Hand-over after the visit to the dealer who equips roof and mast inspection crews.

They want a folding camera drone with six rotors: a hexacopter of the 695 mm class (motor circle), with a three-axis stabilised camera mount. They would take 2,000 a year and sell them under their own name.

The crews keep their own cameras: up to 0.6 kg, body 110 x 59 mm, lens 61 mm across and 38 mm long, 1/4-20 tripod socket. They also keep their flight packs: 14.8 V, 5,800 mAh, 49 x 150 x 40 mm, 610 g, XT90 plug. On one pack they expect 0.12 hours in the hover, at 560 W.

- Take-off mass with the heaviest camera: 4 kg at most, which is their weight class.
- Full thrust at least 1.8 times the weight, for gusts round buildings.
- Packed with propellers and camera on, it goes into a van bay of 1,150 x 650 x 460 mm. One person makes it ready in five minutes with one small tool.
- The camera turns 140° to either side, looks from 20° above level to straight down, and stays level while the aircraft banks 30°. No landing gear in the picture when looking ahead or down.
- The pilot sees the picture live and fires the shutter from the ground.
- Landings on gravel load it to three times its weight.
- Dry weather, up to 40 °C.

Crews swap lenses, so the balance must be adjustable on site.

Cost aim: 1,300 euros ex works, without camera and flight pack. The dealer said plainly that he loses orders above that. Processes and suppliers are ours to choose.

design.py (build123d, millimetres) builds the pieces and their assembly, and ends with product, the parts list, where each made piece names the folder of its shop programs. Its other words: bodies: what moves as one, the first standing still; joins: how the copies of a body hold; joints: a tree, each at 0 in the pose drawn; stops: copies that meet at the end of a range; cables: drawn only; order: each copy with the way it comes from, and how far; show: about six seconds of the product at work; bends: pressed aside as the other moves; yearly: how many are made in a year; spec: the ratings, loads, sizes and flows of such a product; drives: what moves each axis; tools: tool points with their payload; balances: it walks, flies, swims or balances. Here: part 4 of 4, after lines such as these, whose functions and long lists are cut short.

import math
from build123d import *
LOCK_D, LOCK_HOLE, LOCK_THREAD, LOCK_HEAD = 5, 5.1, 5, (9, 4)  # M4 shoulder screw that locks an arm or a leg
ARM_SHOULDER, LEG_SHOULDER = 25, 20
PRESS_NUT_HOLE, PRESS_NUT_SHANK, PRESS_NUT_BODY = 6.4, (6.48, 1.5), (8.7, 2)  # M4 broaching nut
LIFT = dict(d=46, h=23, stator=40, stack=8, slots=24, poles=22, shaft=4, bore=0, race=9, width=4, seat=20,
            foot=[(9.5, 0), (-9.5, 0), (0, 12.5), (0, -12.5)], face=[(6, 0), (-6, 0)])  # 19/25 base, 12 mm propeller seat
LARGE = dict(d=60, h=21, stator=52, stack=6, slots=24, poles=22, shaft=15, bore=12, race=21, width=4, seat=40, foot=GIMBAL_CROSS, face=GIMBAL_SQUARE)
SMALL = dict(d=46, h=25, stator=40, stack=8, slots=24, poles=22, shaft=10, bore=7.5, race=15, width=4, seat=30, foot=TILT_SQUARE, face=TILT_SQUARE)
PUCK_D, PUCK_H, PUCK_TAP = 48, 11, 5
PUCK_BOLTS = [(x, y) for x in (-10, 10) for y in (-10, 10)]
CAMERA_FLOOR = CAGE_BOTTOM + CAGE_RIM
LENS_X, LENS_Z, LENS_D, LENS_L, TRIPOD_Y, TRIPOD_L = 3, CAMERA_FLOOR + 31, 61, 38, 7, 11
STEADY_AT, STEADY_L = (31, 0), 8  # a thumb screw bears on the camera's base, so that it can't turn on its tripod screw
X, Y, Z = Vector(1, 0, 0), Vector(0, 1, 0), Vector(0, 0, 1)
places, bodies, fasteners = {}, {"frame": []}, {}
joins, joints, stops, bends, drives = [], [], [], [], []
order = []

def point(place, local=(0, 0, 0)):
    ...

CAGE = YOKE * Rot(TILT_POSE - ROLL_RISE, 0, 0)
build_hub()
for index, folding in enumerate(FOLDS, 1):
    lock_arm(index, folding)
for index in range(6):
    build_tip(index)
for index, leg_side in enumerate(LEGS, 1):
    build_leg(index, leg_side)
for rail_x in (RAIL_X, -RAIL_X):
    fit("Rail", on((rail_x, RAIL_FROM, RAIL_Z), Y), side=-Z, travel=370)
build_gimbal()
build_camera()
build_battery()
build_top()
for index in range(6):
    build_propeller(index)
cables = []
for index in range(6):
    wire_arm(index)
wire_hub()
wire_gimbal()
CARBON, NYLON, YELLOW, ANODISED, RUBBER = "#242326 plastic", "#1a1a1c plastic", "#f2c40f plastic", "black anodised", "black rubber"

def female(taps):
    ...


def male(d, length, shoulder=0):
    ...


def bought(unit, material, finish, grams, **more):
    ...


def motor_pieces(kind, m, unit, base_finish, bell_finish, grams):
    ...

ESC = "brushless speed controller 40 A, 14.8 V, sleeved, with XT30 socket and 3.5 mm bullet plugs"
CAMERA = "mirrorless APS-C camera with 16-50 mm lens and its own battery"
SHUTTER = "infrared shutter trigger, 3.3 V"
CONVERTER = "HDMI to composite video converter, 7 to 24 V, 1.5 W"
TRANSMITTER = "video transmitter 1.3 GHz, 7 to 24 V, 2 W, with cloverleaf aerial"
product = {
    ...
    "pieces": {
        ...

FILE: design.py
        **motor_pieces("Lift motor", LIFT, "brushless outrunner motor 4008, 620 KV, 24N22P, 14.8 V 260 W, shaft 4", ANODISED, ANODISED, (12, 38, 13, 15, 1)),
        **motor_pieces("Gimbal motor", LARGE, "brushless gimbal motor 5206, 24N22P, 14.8 V 10 W, 6 ohm, hollow shaft", "aluminium", "aluminium", (24, 58, 22, 26, 4)),
        **motor_pieces("Tilt motor", SMALL, "brushless gimbal motor 4008, 24N22P, 14.8 V 8 W, 6 ohm, hollow shaft", "aluminium", ANODISED, (15, 42, 14, 17, 2)),
        "Speed controller": bought(ESC, "sleeved circuit board", "#1673d8 plastic", 28),
        "Bullet plugs": bought(ESC, "sleeved brass", "#e8284a plastic", 6),
        "Arm socket": bought(ESC, "PA6", NYLON, 0.8),
        "Arm plug": bought("XT30 plug, black, 30 A", "PA6", NYLON, 1),
        "Propeller CCW": bought("propeller 13 x 5.5, anticlockwise, balanced, bore 4, two M3 holes 12 apart", "cored carbon-epoxy", CARBON, 16),
        "Propeller CW": bought("propeller 13 x 5.5, clockwise, balanced, bore 4, two M3 holes 12 apart", "cored carbon-epoxy", CARBON, 16),
        "Foot": bought("rubber end cap for 10 mm tube, 17 x 20", "rubber EPDM", RUBBER, 3.3),
        "Rail bush": bought("rubber grommet for a 13 mm hole, bore 10, 6 mm panel", "rubber EPDM", RUBBER, 0.7),
        "Damper": bought("gimbal damping ball 16 x 15, for 8 mm holes and 200 g", "silicone", RUBBER, 2.2),
        "Controller damper": bought("soft damping ball 12 x 7, for 4 mm holes and 10 g", "silicone", RUBBER, 0.3),
        "Catch pin": bought("anti-drop pin 2.5 x 28 for damping balls, nylon", "pa66", NYLON, 0.3),
        "Catch disc": bought("snap-on disc 13 x 1 for an anti-drop pin, nylon", "pa66", NYLON, 0.15),
        "Cable tie": bought("cable tie 2.5 x 120, nylon, 80 N", "pa66", "#1450b0 plastic", 0.3, flexible=True),
        "Battery": bought("lithium polymer flight battery 4S, 14.8 V, 5800 mAh, 30 C", "lithium polymer", "#15182a plastic", 610),
        "Battery strap": bought("hook-and-loop strap 16 x 250 with buckle", "webbing", "black fabric", 4, flexible=True),
        "Battery socket": bought("XT90 anti-spark connector, shrouded pins, 90 A lasting", "PA6", YELLOW, 7),
        "Socket tie": bought("cable tie 2.5 x 120, nylon, black, 80 N", "pa66", NYLON, 0.3, flexible=True),
        "Battery plug": bought("XT90 anti-spark connector, sunk sleeves, 90 A lasting", "PA6", YELLOW, 8),
        "Gimbal socket": bought("XT30 (2+2) socket, 15 A", "PA6", NYLON, 2),
        "Gimbal plug": bought("XT30 (2+2) plug, 15 A", "PA6", NYLON, 2),
        "Flight controller": bought("flight controller with gyroscopes, accelerometers and barometer, 5 V 1.5 W", "ABS", "dark grey plastic", 27),
        "Receiver": bought("radio receiver 2.4 GHz with telemetry, 5 V 0.5 W", "ABS", NYLON, 10),
        "Antenna puck": bought("satellite receiver with compass, 5 V 0.3 W", "ABS", NYLON, 24, threads=female([((x, y, 0), Z, 2.5, PUCK_TAP) for x, y in PUCK_BOLTS])),
        "Camera body": bought(CAMERA, "magnesium", "#1c1b1d paint", 287, threads=female([((LENS_X, TRIPOD_Y, CAMERA_FLOOR), Z, 6.35, 6.5)])),
        "Lens barrel": bought(CAMERA, "aluminium", "aluminium", 76),
        "Lens ring": bought(CAMERA, "PC", NYLON, 15),
        "Lens glass": bought(CAMERA, "glass", "#1a0e0e paint", 25),
        "Camera screw": bought("knurled camera screw 1/4-20 x 11", "stainless steel 303", "stainless steel", 8, threads=male(6.35, TRIPOD_L)),
        "Shutter trigger": bought(SHUTTER, "ABS", "#e0404a plastic", 1),
        "Trigger sleeve": bought(SHUTTER, "PVC", NYLON, 1),
        "Video plug": bought("mini HDMI angle plug", "PVC", NYLON, 4),
        "Video converter": bought(CONVERTER, "ABS", NYLON, 16),
        "Converter socket": bought(CONVERTER, "PA6", "white plastic", 0.3),
        "Cable grommet": bought("silicone sleeving 7 x 10, cut 6 long", "silicone", RUBBER, 0.3),
        "Video supply plug": bought("XT30 plug and socket, 15 A", "PA6", YELLOW, 2),
        "Video transmitter": bought(TRANSMITTER, "sleeved circuit board", "#2a6cc0 plastic", 13),
        "Transmitter heat sink": bought(TRANSMITTER, "aluminium", "aluminium", 2),
        "Transmitter aerial": bought(TRANSMITTER, "copper", "dark grey paint", 3),
        "Transmitter plug": bought(TRANSMITTER, "PA6", "white plastic", 1),
        "Idler bearing outer ring": {"bought": "BEARING 624"},
        "Idler bearing inner ring": {"bought": "BEARING 624"},
        "Drag ring": {"bought": "ORING 5x2"},
        **{name: bought(f"socket shoulder screw 5 x {shoulder}, thread M4 x 5 with locking patch", "stainless steel 303", "blackened steel", grams, threads=male(4, LOCK_THREAD, shoulder))
           for name, shoulder, grams in (("Leg lock screw", LEG_SHOULDER, 5.5), ("Arm lock screw", ARM_SHOULDER, 6.3))},
        "Press-in nut": bought("broaching nut M4 for laminate and aluminium, knurled shank", "stainless steel 303", "stainless steel", 1, threads=female([((0, 0, -PRESS_NUT_SHANK[1]), Z, 4, PRESS_NUT_SHANK[1] + PRESS_NUT_BODY[1])])),
        "Steady screw": bought("knurled thumb screw M4 x 8, head 9 x 5.5, with locking patch", "stainless steel 303", "stainless steel", 2.5, threads=male(4, STEADY_L)),
        "Nut M3": {"bought": "ISO4032 M3"},
        "Spacer 3": bought("round spacer M2.5 x 3, bore 2.7, outside 5, nylon", "pa6", "natural white nylon", 0.05),
        "Spacer 5": bought("round spacer M3 x 5, bore 3.2, outside 6, black nylon", "pa6", NYLON, 0.12),
        **fasteners,
    },
    "bodies": bodies,
    "joins": joins,
    "joints": joints,
    "stops": stops,
    "bends": bends,
    "drives": drives,
    "tools": [{"on": "Camera tray-1", "at": point(CAGE, (LENS_X, 0, LENS_Z)), "payload_kg": 0.6}],
    "balances": True,  # it flies
    # 14.8 V, 47 A in hover at 4.1 kg (38 A at 3.55 kg), 127 A for seconds: battery, XT90 plug (90 A lasting, 5 W a contact at the peak; the only hard stop), 10 AWG pair, power board; from there a 30 A fuse, a thin-walled
    #   16 AWG pair through each arm and an XT30 plug to a 40 A speed controller, and three phase leads by bullet plugs to its motor (20 A peak: 0.3 N m,
    #   6,500 rpm, 15 N). A signal lead joins each controller to the flight controller. There is no main fuse or cut-off, which would drop the aircraft:
    #   the flight controller lands it when the sensed voltage is low.
    # 14.8 V, 6.4 A peak: an 8 A fuse on the power board, the gimbal's plug and the pan shaft, to the gimbal board. Its three 2.5 A bridges drive the 6 ohm
    #   motors through 3 A sockets (pan and roll: 1.3 A rated, 2.1 A peak; tilt: 1.2 and 1.9 A), and it feeds the video converter and transmitter (0.3 A).
    #   The command lead shares that plug; it brings the aim and the aircraft's heading. At power-up, pan finds straight ahead from its stop.
    # 5 V, 2 A: a 2 A fuse and regulator on the power board; feeds the flight controller (with the battery's sensed voltage), and through it the receiver and antenna puck.
    # 3.3 V, 0.1 A: regulator on the gimbal board; feeds the sensor board through the roll and tilt shafts, and from there the shutter trigger.
    "cables": cables,
    "order": order,
    "show": [
        {"move": {**{f"rotor {n}": turns * 360 for n in range(1, 7)}, **aim}, "seconds": 1.5, "steady": True}
        for turns, aim in ((4, {"pan": 80, "tilt": 25}), (8, {"pan": -80, "roll": 20}), (12, {"pan": 0, "roll": -20, "tilt": 80}), (16, {"roll": 0, "tilt": 0}))
    ],
    "spec": {"grams": 3550, "volts": 14.8, "watts": 560, "run_hours": 0.12,
             "loads": [*[{"on": f"Motor plate-{n}", "newtons": 15, "way": [0, 0, 1]} for n in (2, 1)],  # full thrust on a folding and a fixed arm
                       {"on": "Camera tray-1", "newtons": 14, "way": [0, 0, -1]}]},  # the heaviest camera at full thrust
}
